**Robotic lawn mower with a side edge cutter**

**Who and why**
- We supply a large garden-tool maker, which sells the mower under its own label and reopens the price every year.
- Its customers own lawns with walls and borders. They won't bury a boundary wire, and they dislike trimming the edges by hand.

**Volume and cost**
- 30,000 a year.
- Works cost below 450 euros, with room to take out 3% a year.

**What it must do**
- Mow a strip at least 180 mm wide, at 0.35 m/s or more.
- Change its own cutting height from 25 to 55 mm.
- Leave no more than 30 mm uncut along a wall on one side.
- Climb 40% slopes and cross 20 mm ledges.
- Run 2.3 h on a charge at a mean draw of 40 W, on the customer's 18 V system.

**Limits**
- At most 700 x 500 x 300 mm, to fit the customer's garage.
- At most 15 kg, so that one person can carry it.

**Dock (exists already)**
- Two sprung pins, 60 mm apart and 70 mm above the ground, meet the rear of the mower. They give 21 V and 4 A.

**Safety and environment**
- IEC 60335-2-107. Blades stand still within 2 s of a stop command or of the mower being lifted.
- Stays outdoors all season in sun, rain and grass sap. Hosed clean: IPX6.
- Owners change blades, battery and wheels with a screwdriver or hex key.

**How we make things**
- We are plastics moulders and assemblers.
- A mould may have no more than four side slides.
- Assembly is by hand with screwdrivers, small presses and jigs. We have no plastic welding.

---

**1. What the slope, the ledge and the battery ask**
- Slope: 15 kg x 9.81 x 0.371 = 55 N on a 40% slope. On two driven wheels of 117 mm radius that is 3.2 N m each.
- Bump: half of 15 kg on one rear wheel, tripled, is 220 N.
- Energy: 40 W x 2.3 h = 92 Wh. A pack of 18 V and 6 Ah holds 108 Wh.

**2. Two driven wheels behind, two casters in front**
The rear wheels steer by their difference in speed. Four driven wheels would grip better, but a geared wheel weighs an estimated 1.8 kg. Two more in place of the casters bring the mower to about 16.6 kg, over the limit, and add two motors to the cost.

The casters stand 335 mm ahead of the axle. There their swivel circles, 72 mm in radius, clear the blade circle by 11 mm. Each hangs on one bent 8 mm stainless rod. A nut on its end would need a 13 mm spanner, so the end is tapped, and one M4 screw with a washer holds the wheel. With half of 15 kg on one caster, 74 N x 34 mm / 50 mm³ = 50 MPa.

**3. Gears inside the wheel hub**
A flat 110 mm motor fits in the hub, and gives 0.16 N m/A at 1 ohm. To drive the wheel directly with 4.5 N m it would need 4.5 / 0.16 = 28 A and turn 28² x 1 = 780 W into heat. So it drives through stepped planets: 60/24 x 96/12 = 20:1.
- Torque: 0.3 N m x 20 x 0.9 = 5.4 N m, against 3.2 needed and 4.5 rated.
- Speed: 700 rpm / 20 = 35 rpm, or 0.43 m/s. This takes 73 rad/s x 0.16 + 1.6 = 13.3 V, and a flat battery still gives 15 V.
- The planet carrier stands still on the axle, and the ring gear turns with the hub.
- The pinion runs right up to its larger gear, which leaves a hob no room to run out. At 180,000 planets a year both are pressed and sintered as one piece, then hardened and bored true by grinding.
- The hub shell and cover are die-cast aluminium. Their seats and mating faces are turned.

The 15 mm stainless axle lies in three saddles of the tub under a steel plate. Its 7 mm bore carries the motor cable. A bump bends it at the outer saddle, where it has a flat: 220 N x 61.5 mm / 257 mm³ = 53 MPa.

**4. A main disc in the middle, and a small one for the wall**
The wheel caps stand 210 mm out, so a single disc moved sideways would have to reach 180 mm from the middle. At 220 mm across it would run 11 mm into the right caster's swivel circle. At 180 mm across it would pass the right tyre by about 4 mm at a 55 mm cut, too little for a guard wall between them. So the 220 mm disc stays central, and a 98 mm disc stands ahead of the right wheel. The two circles clear each other by 5 mm, while their strips overlap by 7 mm. The main blade guard is open in front, and its mouth is turned 10 degrees toward the small disc, because a closed guard would overlap that disc's circle by 2 mm.

Each disc has three loose blades. A rigid bar would meet a stone with its full inertia. A blade of about 2.6 g is held out by some 20 N at 2,800 rpm and swings back. The main motor gives 0.2 N m x 293 rad/s = 59 W.

A skid plate turns freely under the main disc. Its 2.5 mm dome covers the shaft screw, so nothing driven touches the ground there.

**5. A deck that lifts and floats**
A stepper motor and a Tr8x2 screw move the deck through 40 mm. Lifting 80 N takes 80 x 2 / (2π x 0.3) = 85 N mm of the motor's 140. The deck only rests on the nut's slider, so a ledge can push it up another 10 mm.

The deck's weight, about 15 N, acts 43 mm ahead of the two guide rods, and the bushes on each rod are 22 mm apart. Plain bushes with a friction of 0.2 would hold back 2 x 0.2 x 15 x 43/22 = 12 N. Two springs already carry about 6 N of the weight, so the deck would hang up. Linear ball bushings let it fall.

**6. One dry room**
Sealing every board by itself means many small seals. Instead a glass-filled nylon tub and lid enclose the main board, the bumper's board and the vision computer. Only the key panel's board sits outside, under the top cover. The joint must open for repair and we can't weld it, so a 4 mm silicone cord seals it and 16 screws close it, all outside the cord. Screws for the covers end in closed bosses. A rubber bellows closes the deck's opening, and a membrane vent evens out the pressure. The tub's side holes point left, right and forward, so three slides form them.

**7. Finding the way, and stopping**
Satellite positioning replaces the wire. It fades beside walls and trees, so a stereo camera in the nose takes over there. The antenna lies on a steel disc under plastic.

The bumper slides back 6 mm, and its magnets come near Hall sensors inside the tub. Both casters drop 10 mm when the nose is lifted. That signal, or the large stop button, clears a latch that needs no software and shorts the motors.

The edge guard stands about 29 mm outside the bumper's side, where a post or a child's foot would meet it unfelt. So a wing on the bumper's right end stands ahead of the guard. It ends 4.6 mm short of the guard's outer face, so that a wall doesn't drag it back. Pushed at the wing's tip, the bumper swings about its left guide. The nearer magnet trips after 2 mm, which takes 2 x 368/170 = 4.3 mm at the tip, and the tip can move 6 x 368/292 = 7.6 mm. One slide in the mould forms the wing.

**8. Materials and processes at 30,000 a year**
- Most outer covers: moulded ASA, which stands sunlight, with 2.5 mm walls.
- Bumper: PP, which bends before it cracks.
- Tub, lid, edge arm and discs: PA6-GF30. Motor carrier: PBT-GF30, which hardly swells in the damp.
- Brackets, clamps and blades: stamped. Axles: turned. Caster rods: bent. Springs: coiled.
- Bought: motors, battery, camera, computer, satellite receiver, bearings, most seals and most screws.

**9. Cables**
- The wheel cables leave through the axles, inside the tub.
- The blade motor's cable has a slack loop for the lift.
- The top cover and the edge cutter unplug at sealed sockets.

**Order of assembly**
1. Build the hub drives, caster rods, deck and edge cutter on the bench.
2. Fit the charging contacts, hub drives, caster rods and boards to the tub.
3. Button in the bellows, lower the deck, push in the guide rods and screw on the blade guard.
4. Dress the lid with antenna, wheel arches, surround and camera. Lay the cord, close the lid, plug the battery bay and test for leaks.
5. Fit the nose and tail shells, press on the top cover, then fit bumper, skirts, battery and hatch.
6. Fit wheels, edge cutter and discs. The skid plate goes on last.

**Service:** a drive wheel comes off after its cap and four screws (the right one rear edge first, past the edge guard), a caster wheel after one screw (the right one once it is swivelled clear of the edge guard), the battery after six hatch screws, and each blade after one screw.

**Check against the brief**

| Target | Verdict |
|---|---|
| Volume | 30,000 a year; the main shapes are moulded, cast, stamped or sintered |
| Cost | not costed, so neither the 450 euros nor the 3% a year is shown: parts and labour must be priced before release; sintered gears, two driven wheels and moulded structure serve it |
| Strip width, speed | met: 220 mm against 180, 0.43 m/s against 0.35 |
| Cutting height | met on the lawn: 20 to 60 mm; missed along the wall, where the small disc stays at 54 mm. Does the buyer accept that, or pay for a second lift that moves the small disc together with its guard, and lets both float over ledges? |
| Uncut strip at a wall | to be tested: 26 mm with the guard touching, which leaves the steering 4 mm. Satellite positioning errs by 10 mm or more, so how the camera or the touching guard keeps to that has to be worked out |
| 40% slope | torque met; grip on wet grass to be tested: it takes a friction of 0.4 / the rear wheels' share of the weight, still to be worked out |
| 20 mm ledge | to be tested; the lowest fixed part is 35 mm up, and the dome, 11.8 mm up at the lowest cut, can rise 10 mm. Met square on by the casters, the ledge takes a push of √(47² - 27²) / 27 = 1.4 times the casters' load; if the rear wheels can't grip that, the casters must grow |
| Run time | met by the sum as drawn: 108 / 40 = 2.7 h; the two wheel brakes may add 108 / 2.3 - 40 = 7 W at most, which must be checked. Whether the customer's own pack fits the drawn 126 x 72 x 48 mm and XT60 plug isn't shown |
| Size, mass | met as drawn: 625 x 437 x 270 mm against 700 x 500 x 300, 13.6 kg; the changes below may add 15 - 13.6 = 1.4 kg at most, which must be checked |
| Dock | open: the pins must reach 33 mm in under the tail, or the contacts must move back; these do stand 60 mm apart, 60 to 82 mm above the ground |
| Blades stop in 2 s | to be tested; estimated under 1 s. Missed for a lift by the tail or one side alone: a caster stays on the ground, and only the sensors and the software stop the blades. Each of the rear axles must also drop when unloaded and clear the latch by itself; their travel and sealing have to be worked out |
| Safety standard, IPX6, weather | to be tested |
| Owner service | met: only screws hold the blades, the battery hatch, the drive wheels and the caster wheels |
| Four slides, no welding | met: the tub has the most side slides, three; no joint is welded |

A hazard that must go:
- There is no holding brake. Stopped on a 40% slope with the windings shorted, the mower creeps at about 4 cm/s. With a flat battery I estimate 0.2 m/s. Each wheel motor needs a spring-applied brake that holds the rated 4.5 / 20 = 0.23 N m, because one wheel bears more than half when the mower stands aslant; its room in the hub and its draw have to be worked out.
A remedy that still needs a test:
- The bumper's wing covers the edge guard. A test must show that a post or a child's foot that touches the wing trips the bumper.
A doubt that stays open:
- The blade motor's driver may reach about 140 C of its 150 C on a hot day. That estimate leaves too little room: the driver needs a better path for its heat, worked out and then tested before release.

To the buyer: the model that follows doesn't have the dropping rear axles, the wheel brakes and the better heat path for the blade motor's driver yet. It can't be released before they are in, parts and labour are priced, and you have settled the cutting height along the wall, the reach of the dock's pins and the battery pack.

design.py (build123d, millimetres) builds the pieces and their assembly, and ends with product, the parts list, where each made piece names the folder of its shop programs. Its other words: bodies: what moves as one, the first standing still; joins: how the copies of a body hold; joints: a tree, each at 0 in the pose drawn; holds_by: the pair that keeps a setting, or hand, or load; lifted: off the floor for this move; stops: copies that meet at the end of a range; couples: gears, screws, belts and cables; followers: pushed along until they touch; rolls: how it runs on the floor; springs: their two ends; cables: drawn only; order: each copy with the way it comes from, and how far; show: about six seconds of the product at work; slack: loose by nature, but captive; along: threaded on before the wire is fixed; yearly: how many are made in a year; spec: the ratings, loads, sizes and flows of such a product; drives: what moves each axis; unit: two parts of one bought reducer or screw. Part 1 of 4:

FILE: design.py
"""Robotic lawn mower with a side edge cutter. The nose points to -y, the rear axle lies at y = 0, the edge cutter is on -x."""

import functools
import math

from build123d import *


SIDES = (-1, 1)
SIDE, FRONT = Plane.YZ, Plane.XZ  # outlines in (y, z) grow along +x; outlines in (x, z) grow toward the nose
WALL, CHASSIS_WALL, DRAFT, LEAST_DRAFT, SEAM = 2.5, 3, 1, 0.6, 0.4

# Thread-forming screws: pilot, clearance hole and boss
SMALL_PILOT, SMALL_HOLE, SMALL_BOSS = 2.3, 3.2, 6.5  # 2.9 mm
PILOT, HOLE, BOSS = 2.8, 3.9, 8  # 3.5 mm
BIG_PILOT, BIG_HOLE, BIG_BOSS = 3.4, 4.5, 9.5  # 4.2 mm
TOWER, TOWER_BORE, BOSS_LENGTH = 14, 9, 15

# The roof, of which the top cover and the surround are cut: y, height in the middle, height at ROOF_HALF, height of the camera brow
ROOF_HALF, BROW_FLAT, BROW_FOOT = 117, 42, 76
ROOF = [(-460, 176, 140, 42), (-420, 196, 160, 27), (-370, 217, 185, 12), (-325, 232, 205, 3), (-280, 242, 222, 0), (-240, 248, 232, 0), (-170, 257, 243, 0),
        (-90, 265, 252, 0), (-20, 268, 256, 0), (60, 266, 254, 0), (110, 262, 250, 0), (190, 246, 234, 0)]
COVER_PLAN = [(0, -420), (25, -420), (46, -418), (62, -411), (76, -397), (88, -376), (100, -348), (107, -318), (111, -275), (114, -200), (116, -120), (116, -50),
              (111, 0), (100, 42), (88, 70), (78, 84), (58, 97), (30, 105), (0, 108)]
RECESS_HALF, RECESS_REAR, RECESS_FRONT, RECESS_FLOOR, RECESS_DRAFT = 44, -46, -237, 238, 14
RAIN_AT, RAIN_FLOOR, RAIN_PITCH, ELECTRODE = (-83, -102), 253, 12, (3, 9, 5, 2)  # electrode: shank, length, head, height
COVER_STUDS = [(-64, 38), (64, 38), (-75, -165), (75, -165), (0, -322)]
BALL, BALL_REACH, BALL_SOCKET = 8, 8, (14, 2.5, 14.5)  # the socket: diameter, and its ends under the stud's seat

# Silver surround: its plan at BAND_Z, leaning inward above
BAND_PLAN = [(0, 157), (32, 155), (63, 145), (91, 126), (112, 97), (124, 56), (130, 0), (131, -60), (130, -120), (126, -200), (120, -265), (114, -330)]
BAND_Z, BAND_LEAN, BAND_DROP, LEDGE_TOP, LEDGE_UNDER = 220, 8, 0.6, 2.7, 4.9
BAND_FOOT = [(-340, 178), (-300, 178), (-200, 200), (-112, 214), (-90, 220), (45, 220), (75, 196), (200, 196)]
BAND_END = [(-268, 232), (-308, 183)]
BAND_VENT = [(114, -30), (112, 0), (101, 43), (89, 71), (94, 70), (107, 44), (116, 0)]
BAND_SCREWS, BAND_SEAT = [(s * x, y) for s in SIDES for x, y in ((97, -198), (98, -22), (50, 84))], 230

# Tail shell: its plan on the chassis, and where it meets the surround
TAIL_PLAN, TAIL_TOP_PLAN = [(0, 182), (45, 180), (82, 170), (106, 146), (124, 116), (136, 80)], [(0, 160), (32, 158), (64, 148), (93, 128), (115, 99), (127, 57)]
TAIL_Z, TAIL_FRONT, TAIL_SCREWS = (168, 195.6), 112, [(s * x, y) for s in SIDES for x, y in ((60, 168), (108, 125))]

# Nose shell: y, the crease's x and z, height at WING_HALF, height in the middle
WING_HALF = 182
NOSE = [(-450, 107, 129, 101, 134), (-429, 109, 141, 112, 147), (-410, 110, 151, 121, 158), (-385, 112, 161, 131, 169), (-335, 117, 177, 147, 188), (-300, 120, 185, 155, 197),
        (-228, 121, 203, 175, 214), (-145, 121, 220, 193, 230), (-90, 121, 228, 203, 238)]
NOSE_PLAN = [(0, -429), (55, -426), (105, -418), (139, -400), (163, -370), (177, -335), (185, -290), (187, -220), (187, -150), (187, -95)]
NOSE_Z, NOSE_LEAN, SHOULDER = 147, 6.5, 6
NOSE_FOOT = [(-460, 141.5), (-335, 141.5), (-284, 116), (-163, 116), (-150, 128), (-144, 150), (-142, 194), (-96, 241)]
NOSE_SCREWS = [(s * x, y) for s in SIDES for x, y in ((163, -196), (160, -296), (106, -388))]
STRIP_Z, STRIP_END, STRIP_BACK, TAPE = 134, -328, 6.4, 0.8
STRIP_FACE = [(6.9, -6.9), (5.2, -6.2), (4.2, -4.2), (2.7, -3), (2, -1.1), (2, 1.1), (2.7, 3), (4.2, 4.2), (5.2, 6.2), (6.9, 6.9)]  # inset from the nose, height from STRIP_Z

# Camera fascia, side inserts and bezel
FASCIA_PLAN = [(0, -413), (33, -413), (57, -410), (72, -398), (84, -379), (101, -356), (111, -333), (114, -305), (115, -260)]
FASCIA_EDGE, FASCIA_FOOT, FASCIA_SCREWS = [(104, -392), (64, -366)], 150, [(s * 66, 177) for s in SIDES]
INSERT_FACE = [(0, 138), (0, 196), (6.5, 211), (7, 240)]  # inset, z
INSERT_SCREWS = [(120, -324), (109, -355)]
VENT_Y, VENT_PITCH, VENT_SLANT, VENT_WIDTH, VENT_Z = -297, 10, 16, 5, (189, 209)
TRIM_Y, TRIM_Z = (-364, -333), (192.5, 195.5)
BEZEL = [(37, 165, 14), (60, 190, 12), (45, 218, 14)]
BEZEL_FRONT, GLASS_SEAT, BEZEL_PLATE, GLASS, LENS_X, LENS_Z, LENS = 415, 408, 404, 1.6, 31, 197, 13  # depths ahead of the axle
LENS_POD = [(16, 198, 2), (22, 188, 2), (46, 188, 2), (40, 206, 4), (22, 206, 2)]
BEZEL_BAR = [(33, 174, 3), (42, 184, 2)]
CAMERA_BACK, CAMERA_SIZE, BRACKET, BRACKET_Z = 378, (92, 24, 22), 1.52, 168
CAMERA_SCREWS, BRACKET_SCREWS = [(s * 38, LENS_Z) for s in SIDES], [(s * 22, -360) for s in SIDES]

# Bumper and side skirts
BUMPER_PLAN = [(0, -443), (50, -441), (105, -435), (152, -418), (182, -386), (194, -345), (198, -298), (199, -270)]
BUMPER_FACE = [(7, 56), (0, 71), (3, 109), (22, 125)]  # inset, z
BUMPER_END, BUMPER_TRAVEL = -300, 6
TEETH, TOOTH_PITCH, TOOTH_TIP = 12, 19, 45
BUMPER_WING = (-351, 107, -185, -222)  # it stands ahead of the edge guard: y, top, and the x of its root and tip
GUIDE_X, GUIDE_Z, GUIDE_BOSS, GUIDE_LUGS, GUIDE_PIN, SPRING_POCKET = 146, 107, 384, (362, 337), 6, 6
TONGUE_X, TONGUE_Z, HANGER, MAGNET_X, MAGNET = 8, (97, 122), (407, 403), 24, (4.5, 12, 4)
SKIRT_FACE = [(192, 46), (198, 73), (195, 109), (188, 115)]
SKIRT_Y, SKIRT_INNER = (-292, -130), 132
SKIRT_SCREWS, SKIRT_TAB = [(170, -279), (170, -153)], 9

# Wheel arches
ARCH = [(125, 150, 0), (103, 222, 30), (61, 256, 30), (-10, 261, 200), (-80, 255, 30), (-141, 194, 30), (-144, 120, 0)]
ARCH_OPENING = [(121, 150, 0), (94, 217, 16), (56, 245, 20), (-10, 250, 200), (-76, 243, 20), (-131, 187, 16), (-135, 120, 0)]
ARCH_FACE = [(23, 129), (4, 139), (1, 142), (0, 146), (0, 177), (1.5, 181), (7, 187)]  # inset, x
ARCH_X, ARCH_FOOT = (132, 185), [(-170, 150), (-128, 150), (-100, 180), (140, 180)]
ARCH_SCREWS = [(100, 22), (100, -66)]

# Chassis: the sealed room follows the middle of the rim seal
SEAL_LINE = [(40, -385, 26), (40, -290, 14), (126, -248, 34), (126, 62, 50), (52, 150, 50)]
REAR_SHELF = [(143, -200, 0), (143, 90, 60), (88, 177, 40), (0, 183, 600)]
WELL_Z, FLOOR_Z, SHELF_Z, EDGE_Z, RIM_Z, LID_Z, LID_NOSE_Z = 60, 100, 138, 126.5, 143, 216, 162
WELL_FRONT, SHELF_REAR, TUB_DRAFT, LID_DRAFT, CORD = -38, -134, 2, 14, 4
LID_RAMP, LID_FLANGE = (-226, -266), 16
LID_SCREWS = [(s * x, y) for s in SIDES for x, y in ((49.5, -352), (64, -289), (135.5, -222), (135.5, -118), (135.5, -40), (135.5, 38), (95, 114))] + [(0, 159.5), (0, -394.5)]
FINS, FIN_PITCH, GRIP_HALF = 12, 15, 45
BATTERY, BATTERY_Y, BAY, BAY_TOP, BAY_HOLE = (126, 72, 48), 49, (136, 82), 112, (0, 76)
HATCH_SCREWS = [(s * 79, BATTERY_Y + k * 30) for s in SIDES for k in SIDES] + [(0, BATTERY_Y + k * 52) for k in SIDES]
GASKET, GASKET_SEAT, GASKET_EDGES = 2.4, 1.6, (6, -0.4)
O_RING, O_GROOVE = 1.5, 1.2  # cord, and depth of its groove
CONTACT_X, CONTACT_Y, CONTACT = 30, (117, 132), 1.21
MAIN_BOARD, MAIN_AT = (140, 120), (0, 6, 132)
MAIN_HOLES = [(s * 60, y) for s in SIDES for y in (-54, 54)] + [(0, 14)]
SOCKETS = {"right wheel": (-56, -6), "left wheel": (56, -6), "blade": (30, -51), "edge": (-30, -51), "lift": (0, -53), "bumper": (63, -33), "computer": (63, 28), "cover": (-63, 28),
           "battery": (0, 47), "thermistor": (16, 55), "charger": (-42, 53), "receiver": (42, 55)}
BUMP_BOARD, BUMP_AT, BUMP_HOLES, BUMP_SOCKET, DROP_SOCKETS = (56, 38), (0, -356, 112), [(s * 22, 1) for s in SIDES], (0, 1), [(s * 12, 13) for s in SIDES]
COMPUTER, COMPUTER_AT, COMPUTER_HOLES = (85, 56), (0, -250, 112), [(s * 38, k * 23) for s in SIDES for k in SIDES]
ANTENNA_AT, GROUND_PLANE, ANTENNA_SCREWS = (0, 48), 104, [(-36, 48), (36, 48)]
LID_GROMMETS = [(-22, -332, LID_NOSE_Z), (-24, -14, LID_Z)]  # camera, receiver
BREATHER_AT, BREATHER_HOLE, EDGE_SOCKET, COVER_SOCKET = (-54, 14), 10, (-140, 117), (-60, -26)  # the breather lies over the beeper
GROMMET_HOLE, PCB = 12, 1.6  # the grommets come on their cables, whose plugs pass the bare holes

# Controls
PANEL_REAR, PANEL_Z, PANEL_SLOPE, PANEL_WALL = -96, 256, 4.5, 2
KEY_Y, KEY_PITCH, KEY, KEY_STRIP, DISPLAY_Y, DISPLAY = -114, 23, (15, 9, 2), (69, 13, 2), -146, (62, 38)
FRAME_Y, FRAME, HOLLOW_Y, HOLLOW, HOLLOW_REAR = -137, (79, 68, 6), -196, (26, 66), -186
PANEL_BOARD, PANEL_AT, PANEL_HOLES = (76, 96), (0, -152, 240), [(s * x, y) for x, y in ((26, -40), (33, 19)) for s in SIDES]
PANEL_CABLE = (0, -213)
DRAINS = [(s * 12, -53) for s in SIDES]
STOP_Y, STOP_TRAVEL, STOP_POST, STOP_FOOT, STOP_SEAT = -70, 3.5, (26, 11), 245, 258
STOP_ROWS = [(82, 44, RECESS_FLOOR + STOP_TRAVEL), (81, 43, 261), (75, 39, 265.5), (58, 31, 269), (38, 18, 270)]  # width, length, z

# Drive wheels; sizes along the axle count from the mower's middle
WHEEL_R, TREAD_R, DRUM_R, RING_R, DISH_R, TYRE_X, LUGS = 117, 111, 107, 96, 58, (157, 201), 15
CAP_TOP, CAP_DISC, CAP_BAR, CAP_ARM, CAP_ANGLE, BADGE = 210, 200, (81, 14, 22), (76, 17, 28), 53, 26  # bar and arm: reach, half width at the tip and at the middle
AXLE_D, AXLE_BORE, AXLE_ENDS, COLLAR_D, COLLAR_X, FLAT_X, FLAT_Z = 15, 7, (84, 188), 20, (156.5, 158), (88, 118), 5.5
GEAR_SEAT, STATOR_SEAT, JOURNAL_X = (18, 7.5, 164), (14, 6.2, 171.7), 182  # the carrier's and the stator's seat: diameter, flat, and the shoulder between them
LEAD_HOLE, LEAD_X, LEAD_END, AXLE_GROMMET = 5, 178.5, 21, 21
STATOR_D, STACK_X, BELL_D, BELL_X = 100, (175, 183), 110, 170
SHELL_BORE, SHELL_R, SHELL_X, COVER_BOLT_R, WHEEL_SCREW_R, WEB_X = 121, 64, (156, 190), 68.5, 30, 196
MODULE, PRESSURE_ANGLE, BACKLASH, SHIFT, PLANETS = 0.8, 20, 0.1, 0.4, 3  # the pinions and the ring gear are shifted
SUN_TEETH, PLANET_TEETH, PINION_TEETH = 24, 60, 12  # each planet runs on the sun, and its pinion in the ring gear
ARMS_X, PLANET_X, RING_GEAR_X, RING_GEAR_D, LAND_X, EAR, EAR_R = (152, 156), (156.1, 165, 169), (157, 164), 88, 159, 2.5, 49.5
CARRIER_HUB, CARRIER_RECESS, CARRIER_ARM = 47, 39, 15
PLANET_PIN, PLANET_WEB, CLIP, CLIP_X = (4, 6, 1), 2, (3.2, 7, 0.6), 167.3  # pin: shank, head, height; clip: groove, outside, thickness
CLAMP, CLAMP_NIP, CLAMP_SCREWS, SADDLES = 3.42, 0.4, [(x, k * 14) for x in (93, 113) for k in SIDES], (90, 103, 116)  # the bosses end a nip short of the clamp

# Casters
CASTER_X, CASTER_Y, CASTER_R, CASTER_W, CASTER_RIM, DIMPLES = 91, -335, 47, 42, 39, 20
ROD, ROD_BEND, ROD_INBOARD, ROD_RUN, ROD_TOP, ROD_END = 8, 11, 34, 100, 160, 11.5  # it ends 0.5 inside the outer bearing, so that the washer clamps the inner ring
TRAIL, STEM_FACES, HUB_BEARINGS, DIMPLE, STEM_TAP = 25, (120, 150), 5, (2.6, 1.1), (4, 3.3, 10, 13)  # tap: thread, drill, and their depths
STEM_BUSH, STEM_FLANGE, STEM_CORE = (8.06, 10, 10), (15, 1), 9
STAY, STAY_ENDS, STAY_RAMP, GUSSET_SLOPE = 2.6, [(36, CASTER_Y), (CASTER_X, -262), (CASTER_X - 12, -414)], (-402, -370), 22  # the ribs that brace each stem's boss
SENSOR, SENSOR_X, SENSOR_PITCH, SENSOR_INLET = (11, 25.5, 3), 77.5, 18, (-311, 114)  # the Hall switches that see the casters drop
BEARING_FLANGE, REAMED, CORED = (25, 1.5), 21.97, 20.8  # F608, and its seat

# Cutting deck, drawn at its greatest height
DECK_Y, CUT_R, CUT_Z, LIFT, FLOAT, LEAD = -165, 110, 60, 40, 10, 2
BLADE, BLADE_EYE, BLADE_HOLE = (35, 18, 0.61), 8, 6
DISC_R, DISC_Z, DISC_RIM, HUB_SCREW_R = 94, 68, 61, 19
SKID_R, SKID_Z, SKID, SKID_SCREW_R = 75, 54.3, 1.9, 28  # the plate ends inside the path of the blade screws
SKID_DOME, SKID_SINK, SKID_HEAD, SHAFT_HEAD = (16, 2.5), 5.7, 5.5, (12, 1.5)  # the dome's flat and depth, the countersinks and their heads, the shaft screw's head
GUARD_R, GUARD_Z, GUARD_HEM, GUARD_MOUTH, MOUTH_TURN = 117, 82, 55.5, (-46, -38), -10  # the mouth is turned toward the edge cutter
CUP_D, CUP_Z, CUP_FLOOR, CARRIER_Z, MOTOR_SCREW_R, CUP_SCREW_R = 68, 85, 96, 190, 19, 28
DECK_HOLE, RODS, ROD_Z, ROD_FLOAT, BUSH_Z = 82, [(s * 60, -122) for s in SIDES], (102.6, 212.6), 1.2, 153
LIFT_AT, STEPPER, STEPPER_TOP, STEPPER_SCREWS, FLOAT_POSTS, NUT_Z, POCKET_Z = (0, -90), 35, 129, [(s * 12, -63) for s in SIDES], [(s * 31, -90) for s in SIDES], 176, 165

# Edge cutter
EDGE_AT, EDGE_R, EDGE_CUT_Z, EDGE_FLOOR, ARM_Y, ARM_Z, ARM_X, ARM_HEMS = (-152, -226), 49, 54, 70, (-268, -164), 109, (-206, -126), (60, 49)
ARM_SCREWS = [(x, y) for x in (-140, -170) for y in (-258, -178)]
ARM_DIMPLES = [(-199, y) for y in (-184, -172)]
GUARD_ROWS = [(206, -338, -92, 53, 109), (213, -337.5, -93, 53.3, 108.7), (221, -334, -97, 53.6, 99), (225, -324, -106, 54, 93)]  # outward, front, rear, bottom, top
SKID_BAR, SKID_BAR_X = [(-333, 64, 0), (-327, 35, 6), (-146, 35, 6), (-126, 64, 0)], 218
GUARD_TRIM = [(-345, 64), (-226, 64), (-220, 56), (-204, 56), (-210, 71), (-345, 71)]
GUARD_SCREWS, GUARD_SLOT = [(y, 82) for y in (-310, -280, -146, -124)], (-302, -282, 79, 82)
FOOT_ROD, FOOT_ROD_Y, FOOT_ROD_Z, FOOT_ROD_X, FOOT_ROD_BEND, FOOT_ROD_THREAD = 5, (-316, -270), 43, (172, 214), 7.5, 18

SKID_TOP, CASTER_DROP = SKID_Z + SKID, ROD_TOP - STEM_FACES[1]
FLOOR_TOP, SHELF_UNDER = FLOOR_Z + CHASSIS_WALL, SHELF_Z - CHASSIS_WALL
BLADE_REACH = BLADE[0] - BLADE_EYE
PIVOT_R = round(math.sqrt(CUT_R**2 - (BLADE[1] / 2) ** 2) - BLADE_REACH, 1)
EDGE_PIVOT_R = round(math.sqrt(EDGE_R**2 - (BLADE[1] / 2) ** 2) - BLADE_REACH, 1)


# ---------------------------------------------------------------- outlines and bodies that the pieces are built from


def tan(degrees):
    return math.tan(math.radians(degrees))


def polar(radius, count, start=0, at=(0, 0)):
    return [(at[0] + radius * math.cos(a), at[1] + radius * math.sin(a)) for a in (math.radians(start + k * 360 / count) for k in range(count))]


def both(half):
    """A whole outline or pattern from its +x half."""
    return [*half, *((-p[0], *p[1:]) for p in reversed(half) if p[0])]


def oblong(width, length, radius=0, at=(0, 0)):
    return [(at[0] + s * width / 2, at[1] + k * length / 2, radius) for s, k in ((1, -1), (1, 1), (-1, 1), (-1, -1))]


def span(x0, x1, y0, y1, radius=0):
    return oblong(abs(x1 - x0), abs(y1 - y0), radius, ((x0 + x1) / 2, (y0 + y1) / 2))


def outline(corners, inset=0.0, z=0.0):
    """A closed wire through corners (x, y, radius), moved inward by inset."""
    if sum(a[0] * b[1] - b[0] * a[1] for a, b in zip(corners, [*corners[1:], corners[0]])) < 0:
        corners = corners[::-1]
    points, bends = [Vector(c[0], c[1], z) for c in corners], []
    for k, corner in enumerate(corners):
        u, v = (points[k] - points[k - 1]).normalized(), (points[(k + 1) % len(points)] - points[k]).normalized()
        left, turn = Vector(-u.Y - v.Y, u.X + v.X), math.atan2(u.cross(v).Z, u.dot(v))
        p = points[k] + left * (inset / (1 + u.dot(v)))
        r = max(corner[2] - math.copysign(1, turn) * inset, 0.4) if corner[2:] and corner[2] else 0
        reach = r * math.tan(abs(turn) / 2)
        bends.append((p - u * reach, p + left.normalized() * math.copysign(r / math.cos(turn / 2) - r, turn), p + v * reach, r))
    edges = []
    for (a, m, b, r), following in zip(bends, [*bends[1:], bends[0]]):
        if r:
            edges.append(Edge.make_three_point_arc(a, m, b))
        edges.append(Edge.make_line(b, following[0]))
    return Wire(edges)


def block(corners, z0, z1, draft=0.0, inset=0.0):
    """A prism that has the outline at z0 and narrows toward z1 by the draft."""
    face, rise = Face(outline(corners, inset)), (0, 0, abs(z1 - z0))
    solid = Solid.extrude_taper(face, rise, draft) if draft else Solid.extrude(face, rise)
    return Pos(0, 0, z0) * (solid if z1 > z0 else solid.mirror(Plane.XY))


def stack(corners, levels):
    """A body through one outline at several (inset, z)."""
    return Solid.make_loft([outline(corners, inset, z) for inset, z in levels], ruled=True)


def post(at, d, z0, z1, draft=0.0):
    """A round post or hole from z0 to z1: d across at z1, wider toward z0 by the draft."""
    base, length = Plane((at[0], at[1], z0), z_dir=(0, 0, z1 - z0)), abs(z1 - z0)
    return Solid.make_cone(d / 2 + length * tan(draft), d / 2, length, base) if draft else Solid.make_cylinder(d / 2, length, base)


def pilot(at, d, mouth, floor):
    """A drafted hole for a thread-forming screw, d across at its mouth."""
    depth = abs(floor - mouth)
    return post(at, d - 2 * depth * tan(LEAST_DRAFT), mouth + (mouth - floor) / depth, floor, LEAST_DRAFT)


def countersink(at, d, mouth, way, size=0.5):
    """The lead-in of a seat that runs up (way = 1) or down from its mouth."""
    return post(at, d - 2, mouth - way * 0.1, mouth + way * (size + 1), 45)


def drilled(d, depth):
    """A blind hole under z = 0 that ends in the drill's point."""
    return Solid.revolve(turned([(0, 1), (0, -depth - d / 2 * tan(31)), (d / 2, -depth), (d / 2, 1)]), 360, Axis.Z)


def rib(a, b, z0, z1, tip=1.8):
    """A drafted rib from a to b that grows from z0 to z1."""
    way = (Vector(*b) - Vector(*a)).normalized()
    side = Vector(-way.Y, way.X) * (tip / 2 + abs(z1 - z0) * tan(LEAST_DRAFT))
    return block([tuple(Vector(*p) + side * s)[:2] for p, s in ((a, -1), (b, -1), (b, 1), (a, 1))], z0, z1, LEAST_DRAFT)


def across(profile, half=260):
    """A side outline (y, z) drawn right across the mower."""
    return SIDE * block(profile, -half, half)


def under(line, bottom=0):
    return [(line[0][0], bottom), *line, (line[-1][0], bottom)]


def turned(profile):
    """The half section (radius, z) of a round piece."""
    return Face(FRONT * outline(profile))


def ring(inner, outer, z0, z1):
    return Solid.revolve(turned(span(inner / 2, outer / 2, z0, z1)), 360, Axis.Z)


def curve(half, inset=0.0, z=0.0, closed=False):
    """A smooth symmetric plan through the points of its +x half, moved inward by inset. An open one is shut by a straight line."""
    points = both(half) if closed else [*((-x, y) for x, y in reversed(half[1:])), *half]
    line = Edge.make_spline([(x, y, z) for x, y in points], periodic=closed)
    inward = 1 if half[0][1] < half[-1][1] else -1
    count = 90 if closed else 48
    moved = []
    for k in range(count + (not closed)):
        way = line.tangent_at(k / count)
        moved.append(line.position_at(k / count) + Vector(-way.Y, way.X) * (inset * inward))
    edge = Edge.make_spline(moved, periodic=closed, parameters=list(range(count + 1)))
    return Wire([edge] if closed else [edge, Edge.make_line(moved[-1], moved[0])])


def swept(half, levels, closed=False):
    """A body through one smooth plan at several (inset, z)."""
    return Solid.make_loft([curve(half, inset, z, closed) for inset, z in levels], ruled=True)


def leaning(half, inset, at, lean, z0, z1):
    return swept(half, [(inset + (z - at) * tan(lean), z) for z in (z0, z1)])


def along(rows, where):
    """The row at that place, on smooth curves through the given rows."""
    k = max(min(sum(r[0] <= where for r in rows) - 1, len(rows) - 2), 0)
    before, a, b, after = rows[max(k - 1, 0)], rows[k], rows[k + 1], rows[min(k + 2, len(rows) - 1)]
    step = b[0] - a[0]
    t = (where - a[0]) / step
    return [(1 + 2 * t) * (1 - t) ** 2 * a[i] + t * t * (3 - 2 * t) * b[i] + step * t * (1 - t) * ((1 - t) * (b[i] - before[i]) / (b[0] - before[0]) - t * (after[i] - a[i]) / (after[0] - a[0]))
            for i in range(1, len(a))]


def roof_z(x, y):
    middle, edge, brow = along(ROOF, y)
    t = min(max((BROW_FOOT - abs(x)) / (BROW_FOOT - BROW_FLAT), 0), 1)
    return middle - (middle - edge) * (x / ROOF_HALF) ** 2 + brow * (t * t * (3 - 2 * t)) * (1 + 0.1 * (x / BROW_FLAT) ** 2)


def nose_z(x, y):
    crease_x, crease, wing, middle = along(NOSE, y)
    if abs(x) <= crease_x:
        return middle - (middle - crease) * (x / crease_x) ** 2
    t = (abs(x) - crease_x) / (WING_HALF - crease_x)
    return crease + (wing - crease) * t + 6 * t * (1 - t)


def below(height, x, y, depth):
    """The point that lies a wall of that depth under a surface."""
    slope = math.hypot(height(x + 1, y) - height(x - 1, y), height(x, y + 1) - height(x, y - 1)) / 2
    return Vector(x, y, height(x, y) - depth * math.hypot(1, slope))


def closed_down(edges, bottom):
    a, b = edges[0].position_at(0), edges[-1].position_at(1)
    corners = [b, Vector(b.X, b.Y, bottom), Vector(a.X, a.Y, bottom), a]
    return Wire([*edges, *(Edge.make_line(p, q) for p, q in zip(corners, corners[1:]))])


@functools.cache
def roof(depth=0.0):
    """All that lies more than depth under the roof."""
    xs = range(-156, 157, 12)
    return Solid.make_loft([closed_down([Edge.make_spline([below(roof_z, x, y, depth) for x in xs], parameters=list(xs))], 60 - depth) for y in range(-460, 191, 25)])


@functools.cache
def nose_top(depth=0.0):
    """All that lies more than depth under the nose shell's upper face."""
    sections = []
    for y in range(-450, -89, 18):
        crease = along(NOSE, y)[0]
        runs = [[a + (b - a) * k / 4 for k in range(5)] for a, b in ((-225, -crease), (-crease, crease), (crease, 225))]
        sections.append(closed_down([Edge.make_spline([below(nose_z, x, y, depth) for x in run], parameters=list(range(5))) for run in runs], 40 - depth))
    return Solid.make_loft(sections)


def seat_z(height, at, depth):
    """Where a boss that hangs under a cover ends."""
    return round(height(*at) - depth - BOSS_LENGTH)


def hanging(height, places, depth):
    """Screw bosses under a cover, and their pilots."""
    ends = [(at, seat_z(height, at, depth)) for at in places]
    return [post(at, BOSS, z + BOSS_LENGTH + 8, z, DRAFT) for at, z in ends], [pilot(at, PILOT, z, z + BOSS_LENGTH - 0.5) for at, z in ends]


def towers(ends, base):
    """Hollow towers that reach up to such bosses: their outsides, and their bores and screw holes."""
    outsides = [post(at, TOWER, base(at) - 1, z, DRAFT) for at, z in ends]
    return outsides, [tool for at, z in ends for tool in (post(at, TOWER_BORE, base(at) - CHASSIS_WALL - 1, z - CHASSIS_WALL, DRAFT), post(at, HOLE, z - CHASSIS_WALL - 1, z + 1))]


# ---------------------------------------------------------------- covers


def recess(inset=0.0):
    """The well of the stop button and panel, grown by -inset."""
    corners = both([(RECESS_HALF, RECESS_FRONT, RECESS_HALF - 1), (RECESS_HALF, RECESS_REAR, 12)])
    rise = 40
    return block(corners, RECESS_FLOOR + rise, RECESS_FLOOR + inset, RECESS_DRAFT, inset - rise * tan(RECESS_DRAFT))


def rain_dish(inset=0.0):
    rise = 12
    return block(oblong(10, 23, 4.5, RAIN_AT), RAIN_FLOOR + rise, RAIN_FLOOR + inset, 35, inset - rise * tan(35))


def cover_plan(inset=0.0):
    return swept(COVER_PLAN, [(inset - 0.6, 160), (inset + 0.6, 280)], closed=True)


ELECTRODES = [(RAIN_AT[0], RAIN_AT[1] + k * RAIN_PITCH / 2) for k in SIDES]
STOP_POSTS = [(s * STOP_POST[0], STOP_Y + k * STOP_POST[1]) for s in SIDES for k in SIDES]
PANEL_SCREWS = [(PANEL_AT[0] + x, PANEL_AT[1] + y) for x, y in PANEL_HOLES]


def make_top_cover():
    bosses, pilots = hanging(roof_z, COVER_STUDS, WALL)
    room = roof(WALL).cut(recess(-WALL), rain_dish(-WALL), *bosses)
    floor_under = RECESS_FLOOR - WALL
    with BuildPart() as cover:
        add(roof())
        add([recess(), rain_dish()], mode=Mode.SUBTRACT)
        add(cover_plan(), mode=Mode.INTERSECT)
        add(room, mode=Mode.SUBTRACT)
        add(rib((RAIN_AT[0] - 6, RAIN_AT[1]), (RAIN_AT[0] + 6, RAIN_AT[1]), RAIN_FLOOR - 1, RAIN_FLOOR + 2.5, 1.5))
        add([post(at, SMALL_BOSS, RECESS_FLOOR - 1, z, DRAFT) for at in PANEL_SCREWS for z in (PANEL_AT[2], floor_under - 6)])
        add([post((s * KEY_PITCH / 2, KEY_Y), 3, RECESS_FLOOR - 1, PANEL_AT[2], DRAFT) for s in SIDES])  # they back the board under the keys
        add([post(at, SMALL_PILOT, PANEL_AT[2] + 1, floor_under - 4.5) for at in PANEL_SCREWS] + pilots, mode=Mode.SUBTRACT)
        add([post(at, 14, RECESS_FLOOR - 1, STOP_FOOT, 2) for at in STOP_POSTS])
        add([tool for at in STOP_POSTS for tool in (post(at, 9.8, floor_under - 1, STOP_FOOT - WALL, 2), post(at, 6.8, floor_under, STOP_FOOT + 1))], mode=Mode.SUBTRACT)
        add([post(at, d, floor_under - 1, RECESS_FLOOR + 1) for at, d in (((0, STOP_Y), 12.2), (PANEL_CABLE, GROMMET_HOLE), *((at, 5) for at in DRAINS))], mode=Mode.SUBTRACT)
        add([post(at, ELECTRODE[0] + 0.1, RAIN_FLOOR - WALL - 1, RAIN_FLOOR + 1) for at in ELECTRODES], mode=Mode.SUBTRACT)
    return cover.part


def band_end(inset=0.0):
    """All that lies ahead of the surround's slanted front ends."""
    (y0, z0), (y1, z1) = BAND_END
    return SIDE * block([(2 * y0 - y1, 2 * z0 - z1), (-480, 2 * z0 - z1), (-480, 2 * z1 - z0), (2 * y1 - y0, 2 * z1 - z0)], -200, 200, inset=-inset)


def band_window():
    return swept([(0, -400), (60, -380), (86, -320), (89, -200), (96, -102), (91, -55), (84, 0), (66, 55), (40, 78), (0, 86)], [(0.6, 160), (-0.6, 280)], closed=True)


def make_surround():
    """Its screws stand in wells of the ledge, under the top cover."""
    wells = [post(at, 12.4, 280, BAND_SEAT, DRAFT) for at in BAND_SCREWS]
    bores = [tool for at in BAND_SCREWS for tool in (post(at, 7.6, 280, BAND_SEAT + WALL, DRAFT), post(at, HOLE, BAND_SEAT - 1, BAND_SEAT + WALL + 1))]
    room = (leaning(BAND_PLAN, WALL, BAND_Z, BAND_LEAN, 165, 275) & roof(LEDGE_UNDER)).cut(band_end(WALL), *wells)
    with BuildPart() as band:
        add(leaning(BAND_PLAN, 0, BAND_Z, BAND_LEAN, 170, 280))
        add(roof(BAND_DROP), mode=Mode.INTERSECT)
        add(cover_plan(-0.8).cut(roof(LEDGE_TOP)), mode=Mode.SUBTRACT)
        add([band_end(), across(under(BAND_FOOT))], mode=Mode.SUBTRACT)
        add(room, mode=Mode.SUBTRACT)
        add([band_window(), *bores], mode=Mode.SUBTRACT)
        add([block([(s * x, y, 1) for x, y in BAND_VENT], 235, 270) for s in SIDES], mode=Mode.SUBTRACT)
    return band.part


def tail_body(wall=0.0, past=0.0):
    knee, top = TAIL_Z
    return Solid.make_loft([curve(TAIL_PLAN, wall, SHELF_Z - past), curve(TAIL_PLAN, 2.5 + wall, knee - wall * 0.4), curve(TAIL_TOP_PLAN, wall * 1.3 + past * 0.8, top + past)], ruled=True)


def tail_pocket(at, grow=0.0):
    """The open pocket that a screw stands in."""
    high = TAIL_Z[1] - SHELF_Z
    return Pos(*at) * Rot(0, 0, math.degrees(math.atan2(at[1] - 50, at[0]))) * block(oblong(30, 9, 4.4, (10.5, 0)), TAIL_Z[1] + 2, SHELF_Z + WALL - 1.5 * grow, DRAFT, -grow - high * tan(DRAFT))


def make_tail_shell():
    room = tail_body(WALL, 0.5).cut(*(tail_pocket(at, 2.2) for at in TAIL_SCREWS))
    with BuildPart() as shell:
        add(tail_body())
        add(behind(TAIL_FRONT), mode=Mode.INTERSECT)
        add([room, *map(tail_pocket, TAIL_SCREWS)], mode=Mode.SUBTRACT)
        add([post(at, HOLE, SHELF_Z - 1, SHELF_Z + 4) for at in TAIL_SCREWS], mode=Mode.SUBTRACT)
    return shell.part


def nose_opening():
    """The room in the nose shell for the fascia and the surround."""
    foot = BAND_END[1][0] - 5
    sides = block(both([(122.4, foot), (124.8, -265), (129.4, -200), (131.6, -120), (132.4, -80)]), 100, 260)
    return [swept(FASCIA_PLAN, [(-SEAM, 100), (-SEAM, 260)]), sides]


def make_nose_shell():
    bosses, pilots = hanging(nose_z, NOSE_SCREWS, WALL)
    room = (leaning(NOSE_PLAN, WALL, NOSE_Z, NOSE_LEAN, 100, 250) & nose_top(WALL)).cut(*bosses)
    with BuildPart() as shell:
        add(leaning(NOSE_PLAN, 0, NOSE_Z, NOSE_LEAN, 105, 255))
        add(nose_top(), mode=Mode.INTERSECT)
        fillet([e for e in shell.edges() if e.center().Z > 130 and e.center().Y < -120 and (abs(e.center().X) > 150 or e.center().Y < -400)], SHOULDER)
        add(room, mode=Mode.SUBTRACT)
        add(across([*NOSE_FOOT, (-60, NOSE_FOOT[-1][1]), (-60, 0), (NOSE_FOOT[0][0], 0)]), mode=Mode.SUBTRACT)
        add([*nose_opening(), *pilots], mode=Mode.SUBTRACT)
    return shell.part


def behind(y):
    return block(span(-260, 260, y, 260), 0, 300)


def make_nose_strip():
    with BuildPart() as strip:
        add(swept(NOSE_PLAN, [(inset, STRIP_Z + z) for inset, z in STRIP_FACE]))
        add([swept(NOSE_PLAN, [(STRIP_BACK, STRIP_Z - 10), (STRIP_BACK, STRIP_Z + 10)]), behind(STRIP_END)], mode=Mode.SUBTRACT)
    return strip.part


def make_strip_tape():
    low, high = SHELF_Z - 9.5, SHELF_Z - 0.5
    with BuildPart() as tape:
        add(swept(NOSE_PLAN, [(STRIP_BACK, low), (STRIP_BACK, high)]))
        add([swept(NOSE_PLAN, [(STRIP_BACK + TAPE, low - 1), (STRIP_BACK + TAPE, high + 1)]), behind(STRIP_END - 2)], mode=Mode.SUBTRACT)
    return tape.part


def plan_y(half, x, inset):
    """Where a plan crosses x."""
    line = max(curve(half, inset).edges(), key=lambda e: e.length)
    return min((line.position_at(0.5 + k / 400) for k in range(200)), key=lambda p: abs(p.X - abs(x))).Y


NOSE_WALL = -SEAL_LINE[0][1] - 1.2 - (SHELF_UNDER - GUIDE_Z - 5) * tan(TUB_DRAFT)
TONGUE_END, MAGNET_SEAT = NOSE_WALL + BUMPER_TRAVEL, NOSE_WALL + BUMPER_TRAVEL + MAGNET[2] + 4.5


def make_bumper():
    """A finger over each guide and two tongues in the middle are its stops; the tongues also bear a foot's weight."""
    (a, z0), (b, z1), (c, z2), (d, z3) = BUMPER_FACE
    posts = [FRONT * post((s * x, GUIDE_Z), size, 450, end, LEAST_DRAFT) for s in SIDES for x, size, end in ((GUIDE_X, 12, GUIDE_BOSS - SPRING_POCKET), (MAGNET_X, 10, MAGNET_SEAT))]
    stops = ((GUIDE_X, (GUIDE_Z + 4.3, GUIDE_Z + 14), GUIDE_LUGS[0] + BUMPER_TRAVEL + 0.08, 3), (TONGUE_X, TONGUE_Z, TONGUE_END, 2.4))
    posts += [FRONT * rib((s * x, low), (s * x, high), 450, end, tip) for s in SIDES for x, (low, high), end, tip in stops]
    room = swept(BUMPER_PLAN, [(a + 3.8, z0 - 1), (b + 3, z1 + 0.6), (c + 2.9, z2 - 1.5), (d + 5.8, z3 + 1)])
    edges = [across([(-440, z), (BUMPER_END + 1, z + s * 1.5), (BUMPER_END + 1, z - s), (-440, z - s)]) for z, s in ((z0 - 0.1, 1), (z3 + 0.2, -1))]
    with BuildPart() as bumper:
        add(swept(BUMPER_PLAN, BUMPER_FACE))
        add([room.cut(*posts), behind(BUMPER_END)], mode=Mode.SUBTRACT)
        add(edges, mode=Mode.SUBTRACT)
        wing_y, wing_top, root, tip = BUMPER_WING
        add((SIDE * rib((wing_y, TOOTH_TIP), (wing_y, wing_top), root, tip, 2.4)).cut(swept(BUMPER_PLAN, [(inset + 1.5, z) for inset, z in BUMPER_FACE])))  # its root ends inside the wall
        teeth, comb = [], swept(BUMPER_PLAN, [(a + 0.05, TOOTH_TIP - 1), (a + 0.05, z0 + 4)])
        for k in range(TEETH):
            x = (k - (TEETH - 1) / 2) * TOOTH_PITCH
            front = -plan_y(BUMPER_PLAN, x, a - 0.5)
            teeth.append(FRONT * block(span(x - 1.4, x + 1.4, TOOTH_TIP, z0 + 3), front, front - 13, DRAFT) & comb)
        add(teeth)
        bores = [(GUIDE_X, GUIDE_BOSS, 6, 10, 4.5), (MAGNET_X, MAGNET_SEAT, 5, 6, 3.9)]  # place, mouth, the insert's seat, and the core behind it
        add([FRONT * post((s * x, GUIDE_Z), d, mouth - 1, mouth + depth) for s in SIDES for x, mouth, d, depth, _ in bores], mode=Mode.SUBTRACT)
        add([FRONT * post((s * GUIDE_X, GUIDE_Z), BUMPER_SPRING[0], GUIDE_BOSS - SPRING_POCKET - 1, GUIDE_BOSS, DRAFT) for s in SIDES], mode=Mode.SUBTRACT)  # these pockets grip the springs' ends
        add([FRONT * post((s * x, GUIDE_Z), core, mouth + 2, 450, LEAST_DRAFT) & room for s in SIDES for x, mouth, _, _, core in bores], mode=Mode.SUBTRACT)
    return bumper.part


def fascia_share():
    """All that lies between the seams with the inserts."""
    return block(both([(FASCIA_EDGE[0][0], -460), *FASCIA_EDGE]), 100, 280)


def make_fascia():
    room = swept(FASCIA_PLAN, [(WALL, 140), (WALL, 250)]).cut(*(FRONT * post(at, BOSS, 420, CAMERA_BACK, DRAFT) for at in FASCIA_SCREWS))
    with BuildPart() as fascia:
        add(swept(FASCIA_PLAN, [(0, FASCIA_FOOT - 1), (0, 240)]))
        add(fascia_share(), mode=Mode.INTERSECT)
        add(roof(WALL + 0.3), mode=Mode.INTERSECT)
        add([room, FRONT * block(both(BEZEL), 395, 420, inset=-0.1), across(under([(-420, FASCIA_FOOT), (-360, FASCIA_FOOT - 0.8)]))], mode=Mode.SUBTRACT)
        add([FRONT * pilot(at, PILOT, CAMERA_BACK, CAMERA_BACK + 23) for at in FASCIA_SCREWS], mode=Mode.SUBTRACT)
    return fascia.part


def insert_body(inset=0.0, past=0.0):
    (a, z0), *middle, (b, z1) = INSERT_FACE
    return swept(FASCIA_PLAN, [(a + inset, z0 - past), *((i + inset, z - inset * 0.4) for i, z in middle), (b + inset, z1 + past)])


TAB, TAB_ROOT = (14, 2.8), 14  # width and thickness at the root; from there to the screw


def tab(at, z, out, tip=6):
    """A drafted tab that lies on z and points along x, and its open slot."""
    (x, y), (width, thick) = at, TAB
    body = SIDE * block(span(y - width / 2, y + width / 2, z, z + thick), x - out * TAB_ROOT, x + out * tip, LEAST_DRAFT)
    slot = [(x - out * HOLE / 2, y - HOLE / 2, 1.7), (x + out * (tip + 2), y - HOLE / 2 - 0.2), (x + out * (tip + 2), y + HOLE / 2 + 0.2), (x - out * HOLE / 2, y + HOLE / 2, 1.7)]
    return body, block(slot, z - 1, z + thick + 1)


TAB_SINK, INSERT_SINK = (TAB_ROOT - BOSS / 2) * tan(LEAST_DRAFT), 0.03

def make_left_insert():
    foot = INSERT_FACE[0][1]
    tabs, slots = zip(*(tab(at, foot - INSERT_SINK, 1) for at in INSERT_SCREWS))
    with BuildPart() as insert:
        add(insert_body())
        add(FRONT * block(under([(60, foot + 0.2), (140, foot + 1.3)], foot - 1), 200, 460), mode=Mode.SUBTRACT)
        add(tabs)
        add(block(span(FASCIA_EDGE[1][0], 140, -430, BAND_END[0][0]), foot, 260), mode=Mode.INTERSECT)
        add(fascia_share(), mode=Mode.SUBTRACT)
        add(roof(WALL + 0.3), mode=Mode.INTERSECT)
        add([insert_body(WALL, 1), across([(BAND_END[0][0] + 7.5, BAND_END[0][1] + 9.8), (BAND_END[1][0] - 5.5, BAND_END[1][1] - 6), (BAND_END[1][0] - 5.5, 130), (-250, 130)])], mode=Mode.SUBTRACT)
        add(slots, mode=Mode.SUBTRACT)
        for k in range(3):
            y, (low, high) = VENT_Y - k * VENT_PITCH, VENT_Z
            high -= k * 3
            lean = VENT_SLANT * (high - low) / (VENT_Z[1] - low)
            y -= VENT_SLANT - lean
            add(SIDE * block([(y, high, 1), (y + VENT_WIDTH, high, 1), (y - lean + VENT_WIDTH, low, 1), (y - lean, low, 1)], 118, 98, 2), mode=Mode.SUBTRACT)
    return insert.part


def make_right_insert():
    return mirror(make_left_insert(), Plane.YZ)


def make_left_trim():
    low, high = TRIM_Z
    with BuildPart() as trim:
        add(swept(FASCIA_PLAN, [(-0.9, low), (-1.8, low + 1), (-1.8, high - 1), (-0.9, high)]))
        add(block(span(80, 130, *TRIM_Y), low - 1, high + 1), mode=Mode.INTERSECT)
        add(swept(FASCIA_PLAN, [(-0.05, low - 1), (-0.05, high + 1)]), mode=Mode.SUBTRACT)
    return trim.part


def make_right_trim():
    return mirror(make_left_trim(), Plane.YZ)


def make_bezel():
    shape, back = both(BEZEL), BEZEL_PLATE - 2
    lenses = [(s * LENS_X, LENS_Z) for s in SIDES]
    with BuildPart() as bezel:
        add(FRONT * block(shape, BEZEL_FRONT, back, LEAST_DRAFT))
        funnel = [(1.6, BEZEL_FRONT + 0.1), (6.8, GLASS_SEAT + GLASS + 0.2), (6.9, GLASS_SEAT)]
        add([FRONT * stack(shape, funnel), FRONT * block(shape, GLASS_SEAT + 1, BEZEL_PLATE, 2, 8.5)], mode=Mode.SUBTRACT)
        groove = stack(shape, [(2.1, back - 1), (2.4, GLASS_SEAT + 1.5)]).cut(stack(shape, [(6.4, back - 2), (4.2, GLASS_SEAT + 2.5)]))
        add(FRONT * groove, mode=Mode.SUBTRACT)
        add([FRONT * block([(s * x, z, r) for x, z, r in LENS_POD], BEZEL_PLATE - 0.5, BEZEL_PLATE + 1.6, 20) for s in SIDES])
        add(FRONT * block(both(BEZEL_BAR), BEZEL_PLATE - 0.5, BEZEL_PLATE + 2, 10))
        add(FRONT * block(both(BEZEL_BAR), BEZEL_PLATE + 3, BEZEL_PLATE - 0.3, 25, 1.2), mode=Mode.SUBTRACT)
        add([FRONT * post(at, LENS + 0.4, back - 1, BEZEL_PLATE + 3, 3) for at in lenses], mode=Mode.SUBTRACT)
    return bezel.part


def make_camera_window():
    with BuildPart() as window:
        add(FRONT * block(both(BEZEL), GLASS_SEAT, GLASS_SEAT + GLASS, inset=7.1))
    return window.part


def arch_body(wall=0.0):
    inner, outer = ARCH_X
    slab = block(span(inner + wall, outer - wall, -200, 200), 110, 280, LEAST_DRAFT, -(LID_Z - 110) * tan(LEAST_DRAFT))
    shifts = (0.7, 0.7, 0.3, 0.1, -0.2, -0.4, -0.4)
    return SIDE * stack(ARCH, [(inset + wall, x + wall * shift) for (inset, x), shift in zip(ARCH_FACE, shifts)]) & slab


BRACKET_UNDER, ARCH_CHANNEL = [(86, LID_Z), (111.5, LID_Z), (128, ARCH_FOOT[-1][1])], 12  # the lower edge of its cheeks, and half the room between them


def arch_bracket(at):
    """A channel that lies on the lid; its cheeks reach down the arch's inner wall."""
    (tip, _), *_, (_, low) = BRACKET_UNDER
    y, floor, top, wall = at[1], LID_Z + CHASSIS_WALL, LID_Z + 14, ARCH_X[0] + 1.5
    side = [*BRACKET_UNDER, (wall, low), (wall, floor), (122.5, floor), (119, top), (106, top), (tip + 0.3, floor + 2)]
    outside = block(span(0, 200, y - ARCH_CHANNEL - 4.4, y + ARCH_CHANNEL + 4.4), low - 1, top + 1, 2.8)
    return (FRONT * block(side, -y - 30, -y + 30) & outside).cut(block(span(0, 200, y - ARCH_CHANNEL, y + ARCH_CHANNEL), top + 1, floor, 1))


def arch_notch(at):
    """The room under a bracket, through the inner wall."""
    return block(span(at[0], ARCH_X[0] + 5, at[1] - ARCH_CHANNEL, at[1] + ARCH_CHANNEL), ARCH_FOOT[-1][1] - 1, LID_Z, 3, -(LID_Z - ARCH_FOOT[-1][1] + 1) * tan(3) - 0.1)


def make_left_arch():
    with BuildPart() as arch:
        add(arch_body())
        add([arch_bracket(at) for at in ARCH_SCREWS])
        add(arch_body(WALL), mode=Mode.SUBTRACT)
        add([across(under(ARCH_FOOT)), SIDE * block(ARCH_OPENING, 160, 200)], mode=Mode.SUBTRACT)
        add([arch_notch(at) for at in ARCH_SCREWS], mode=Mode.SUBTRACT)
        add([post(at, HOLE, LID_Z - 1, LID_Z + 5) for at in ARCH_SCREWS], mode=Mode.SUBTRACT)
    return arch.part


def make_right_arch():
    return mirror(make_left_arch(), Plane.YZ)


def skirt(notched):
    (front, rear), top = SKIRT_Y, SKIRT_FACE[-1][1]
    low = SKIRT_FACE[0][1]
    edge, under_top = SKIRT_FACE[-1][0], top - TAB[1]
    section = [*SKIRT_FACE, (edge - 6, top - 0.1), (edge - 6, under_top + 0.1), (edge - 0.8, under_top), *((x - 2.7, z + dz) for (x, z), dz in zip(SKIRT_FACE[2::-1], (-1.2, 0.2, 0.1)))]
    tabs, slots = zip(*(tab(at, under_top - 0.05, -1, SKIRT_TAB) for at in SKIRT_SCREWS))
    tip = SKIRT_SCREWS[0][0] - SKIRT_TAB + 0.5
    gusset = FRONT * block([(tip, under_top + 1), (tip, under_top - 20), (SKIRT_FACE[0][0] + 1, 58), *((x - 1.5, z) for x, z in SKIRT_FACE[1:3]), (edge + 1, under_top + 1)], 0, 400)
    with BuildPart() as piece:
        add(FRONT * block(section, -rear, -front))
        flap = [(SKIRT_INNER, low + 0.8, 3), (SKIRT_FACE[0][0] - 1, low), *((x - 1, z) for x, z in SKIRT_FACE[1:3]), (SKIRT_INNER, FLOOR_Z - 4, 3)]
        add(FRONT * block(flap, -rear - 1, -rear + 6) & SIDE * block(span(rear - 3.4, rear, 0, 200), 199, SKIRT_INNER - 1, LEAST_DRAFT))
        add(tabs)
        add([gusset & SIDE * rib((y + k * 4.9, 0), (y + k * 4.9, 200), 199, tip, 1.4) for _, y in SKIRT_SCREWS for k in SIDES])
        add(slots, mode=Mode.SUBTRACT)
        if notched:
            add(SIDE * block(span(ARM_Y[0] - 1.5, ARM_Y[1] + 1.5, 0, ARM_Z + 1, 2), 180, 210, DRAFT), mode=Mode.SUBTRACT)
    return piece.part


def make_left_skirt():
    return skirt(False)


def make_right_skirt():
    return mirror(skirt(True), Plane.YZ)


# ---------------------------------------------------------------- controls

PANEL_FACE = Plane((0, PANEL_REAR, PANEL_Z), x_dir=(1, 0, 0), z_dir=(0, -tan(PANEL_SLOPE), 1))
KEYS, KEY_COLLAR = [(k * KEY_PITCH, KEY_Y) for k in (-1, 0, 1)], 251.5


def make_panel():
    shape = both([(RECESS_HALF - 0.5, RECESS_FRONT + 0.5, RECESS_HALF - 1.5), (RECESS_HALF - 0.5, PANEL_REAR, 5)])
    face = lambda depth: PANEL_FACE * block(oblong(200, 400), -depth, -60)
    hollow, screen, strip, middle = ((0, y - PANEL_REAR) for y in (HOLLOW_Y, DISPLAY_Y, KEY_Y, FRAME_Y))
    keys, frame, (boss, rim) = [oblong(*KEY, at) for at in KEYS], oblong(*FRAME, middle), HOLLOW
    ahead = span(-50, 50, RECESS_FRONT - PANEL_REAR, HOLLOW_REAR - PANEL_REAR)
    collar = block(oblong(KEY[0] + 2 * KEY_PITCH, *KEY[1:], (0, KEY_Y)), PANEL_Z, KEY_COLLAR - 3, DRAFT, -4.7)
    collar = collar.cut(*(tool for key in keys for tool in (block(key, KEY_COLLAR - 1, PANEL_Z + 1, DRAFT, -1.6), block(key, KEY_COLLAR - 4, KEY_COLLAR, 2, -3.4))))
    with BuildPart() as panel:
        add(block(shape, RECESS_FLOOR, PANEL_Z + 5, 2) & face(0))
        add(block(shape, RECESS_FLOOR - 1, PANEL_Z + 5, 2, PANEL_WALL) & face(PANEL_WALL), mode=Mode.SUBTRACT)
        add(collar & face(1))
        add(PANEL_FACE * block(frame, -0.5, 1.2, 25).cut(block(frame, 2, -1, 25, 1.8)))
        add(PANEL_FACE * (post(hollow, rim + 7, -0.5, 1.5, 25).cut(post(hollow, rim + 2, 2, -1, 25)) & block(ahead, -1, 2, 25)))
        add(PANEL_FACE * (post(hollow, rim - 3, 1, -0.7, 55).cut(post(hollow, boss, -1, 2, 25)) & block(ahead, 1, -1, 25)), mode=Mode.SUBTRACT)
        add([PANEL_FACE * block(oblong(*DISPLAY, 4, screen), 1, -1, 12, -1.05), PANEL_FACE * block(oblong(*KEY_STRIP, strip), 1, -0.4, 12)], mode=Mode.SUBTRACT)
        add([block(oblong(*DISPLAY, 5, (0, DISPLAY_Y)), RECESS_FLOOR, PANEL_Z, inset=3), *(block(key, RECESS_FLOOR, PANEL_Z + 1, inset=-0.2) for key in keys)], mode=Mode.SUBTRACT)
    return panel.part


def make_display_window():
    with BuildPart() as window:
        add(block(oblong(*DISPLAY, 4), 0, 1))
    return window.part


KEY_SEAT, KEY_WEB, KEY_SQUEEZE = KEY_COLLAR - PANEL_AT[2] - PCB, 0.6, 1.1


def make_key():
    """A silicone cap, drawn free. A collar of the panel squeezes its skirt by a tenth, which seals it; it then stands 0.5 over a 5 mm tactile switch."""
    cap, top, web, tip, rim = oblong(*KEY), KEY_SEAT + 4.6, KEY_SEAT - KEY_WEB, 5.4 + KEY_SQUEEZE, KEY_SEAT + KEY_SQUEEZE
    with BuildPart() as key:
        add(block(cap, 0, rim, 2, -3.7))
        add([block(cap, rim + 1, KEY_SEAT, 15, -2.15), block(cap, -1, web, DRAFT, -1.7)], mode=Mode.SUBTRACT)
        add([block(cap, KEY_SEAT - 0.1, top, DRAFT), post((0, 0), 3.6, web + 0.1, tip, 4)])
        fillet(key.edges().group_by(Axis.Z)[-1], 1)
    return key.part


def stop_body(wall=0.0):
    rows = [outline(oblong(w - 2 * wall, length - 2 * wall, length / 4 - wall * 0.8), z=z - (wall if k > 1 else wall * 0.4)) for k, (w, length, z) in enumerate(STOP_ROWS)]
    return Solid.make_loft(rows[:2], ruled=True).fuse(Solid.make_loft(rows[1:]))


def make_stop_button():
    """With a post at each corner, a press on any edge moves the middle by at least 1.1 mm before the hem lands."""
    end, (a, b) = STOP_FOOT - WALL, STOP_POST
    posts = [(x, y - STOP_Y) for x, y in STOP_POSTS]
    inside = [post(at, 6, 275, end, LEAST_DRAFT) for at in posts] + [rib((0, -b), (0, b), 275, 250, 1.6)]
    inside += [rib((s * a, -b - 5.5), (s * a, b + 5.5), 275, STOP_SEAT, 1.4) for s in SIDES] + [rib((-a - 5.5, k * b), (a + 5.5, k * b), 275, STOP_SEAT + 0.01, 1.4) for k in SIDES]
    with BuildPart() as button:
        add(stop_body())
        add(stop_body(2.2).cut(*inside), mode=Mode.SUBTRACT)
        add([pilot(at, SMALL_PILOT, end, end + 21.5) for at in posts], mode=Mode.SUBTRACT)
    return button.part


# ---------------------------------------------------------------- drive wheels (z runs outward along the axle)

TYRE_KEYS, WHEEL_SCREWS = 5, polar(WHEEL_SCREW_R, 4)
DRUM_EDGE = TYRE_X[0] + 2.5  # the keys' pockets in the tyre end here, and keep it from walking off
STRETCH, CASTER_STRETCH = 2.4, 1.1  # the tyres are moulded so far under size, and stretched onto their rims


def drum_keys(root, play=0.0):
    """The keys that carry the torque from the rim to the tyre."""
    return [Rot(0, 0, k * 360 / TYRE_KEYS) * block(span(root, DRUM_R + 1.5 + play, -4 - play, 4 + play), DRUM_EDGE, TYRE_X[1] - 20, LEAST_DRAFT) for k in range(TYRE_KEYS)]


def make_tyre():
    inner, outer = TYRE_X
    middle, lean, bore = (inner + outer) / 2, (outer - 3 - inner) * tan(LEAST_DRAFT), DRUM_R - STRETCH
    with BuildPart() as tyre:
        revolve(turned([(bore, inner), (TREAD_R - 0.5, inner, 1), (TREAD_R + 0.5, middle), (TREAD_R - 0.5, outer, 2.5), (RING_R + 0.5, outer), (RING_R + 0.5, outer - 3), (bore - lean, outer - 3)]), Axis.Z)
        lug = [(TREAD_R - 2, -5), (WHEEL_R - 0.05, -2.6, 0.8), (WHEEL_R - 0.05, 2.6, 0.8), (TREAD_R - 2, 5)]
        add([Rot(0, 0, (k + half) * 360 / LUGS) * block(lug, middle, end, 2) for k in range(LUGS) for half, end in ((0, outer - 0.5), (0.5, inner + 0.5))])
        add(drum_keys(bore - 2, 0.01), mode=Mode.SUBTRACT)
    return tyre.part


def make_rim():
    inner, outer = DRUM_EDGE, TYRE_X[1]
    lean, web = (outer - 3 - inner) * tan(LEAST_DRAFT), WEB_X + CHASSIS_WALL
    front = [(DRUM_R, inner), (DRUM_R - lean, outer - 3), (RING_R, outer - 3), (RING_R - 0.1, outer), (DISH_R + 8, outer + 3.5), (DISH_R, web - 1), (44, web - 1), (42, web), (7, web)]
    back = [(7, WEB_X), (41, WEB_X), (43, WEB_X - 1), (DISH_R + 1, WEB_X - 1), (DISH_R + 9, outer + 0.4), (RING_R - 3.2, outer - 2.7), (RING_R - 3, outer - 6), (DRUM_R - 3.5, outer - 6), (DRUM_R - 3, inner)]
    with BuildPart() as rim:
        revolve(turned(front + back), Axis.Z)
        add(drum_keys(DRUM_R - 2))
        spoke = FRONT * block([(DISH_R + 1, WEB_X), (DISH_R + 9, outer + 1.5), (RING_R - 2, outer - 1.5), (RING_R - 2, outer - 5), (DRUM_R - 2, outer - 5), (DRUM_R - 2, inner + 8), (DISH_R + 16, outer - 12)], -3, 3)
        spoke &= rib((0, 0), (WHEEL_R, 0), outer + 4, inner, 1.4)
        add([Rot(0, 0, (k + 0.5) * 36) * spoke for k in range(10)])
        add([post(at, 4.5, WEB_X - 1, web + 1) for at in WHEEL_SCREWS] + [post(at, 5.8, WEB_X - 3, web + 1) for at in CAP_PEGS], mode=Mode.SUBTRACT)
    return rim.part


CAP_PEGS = polar(50, 2, 45)
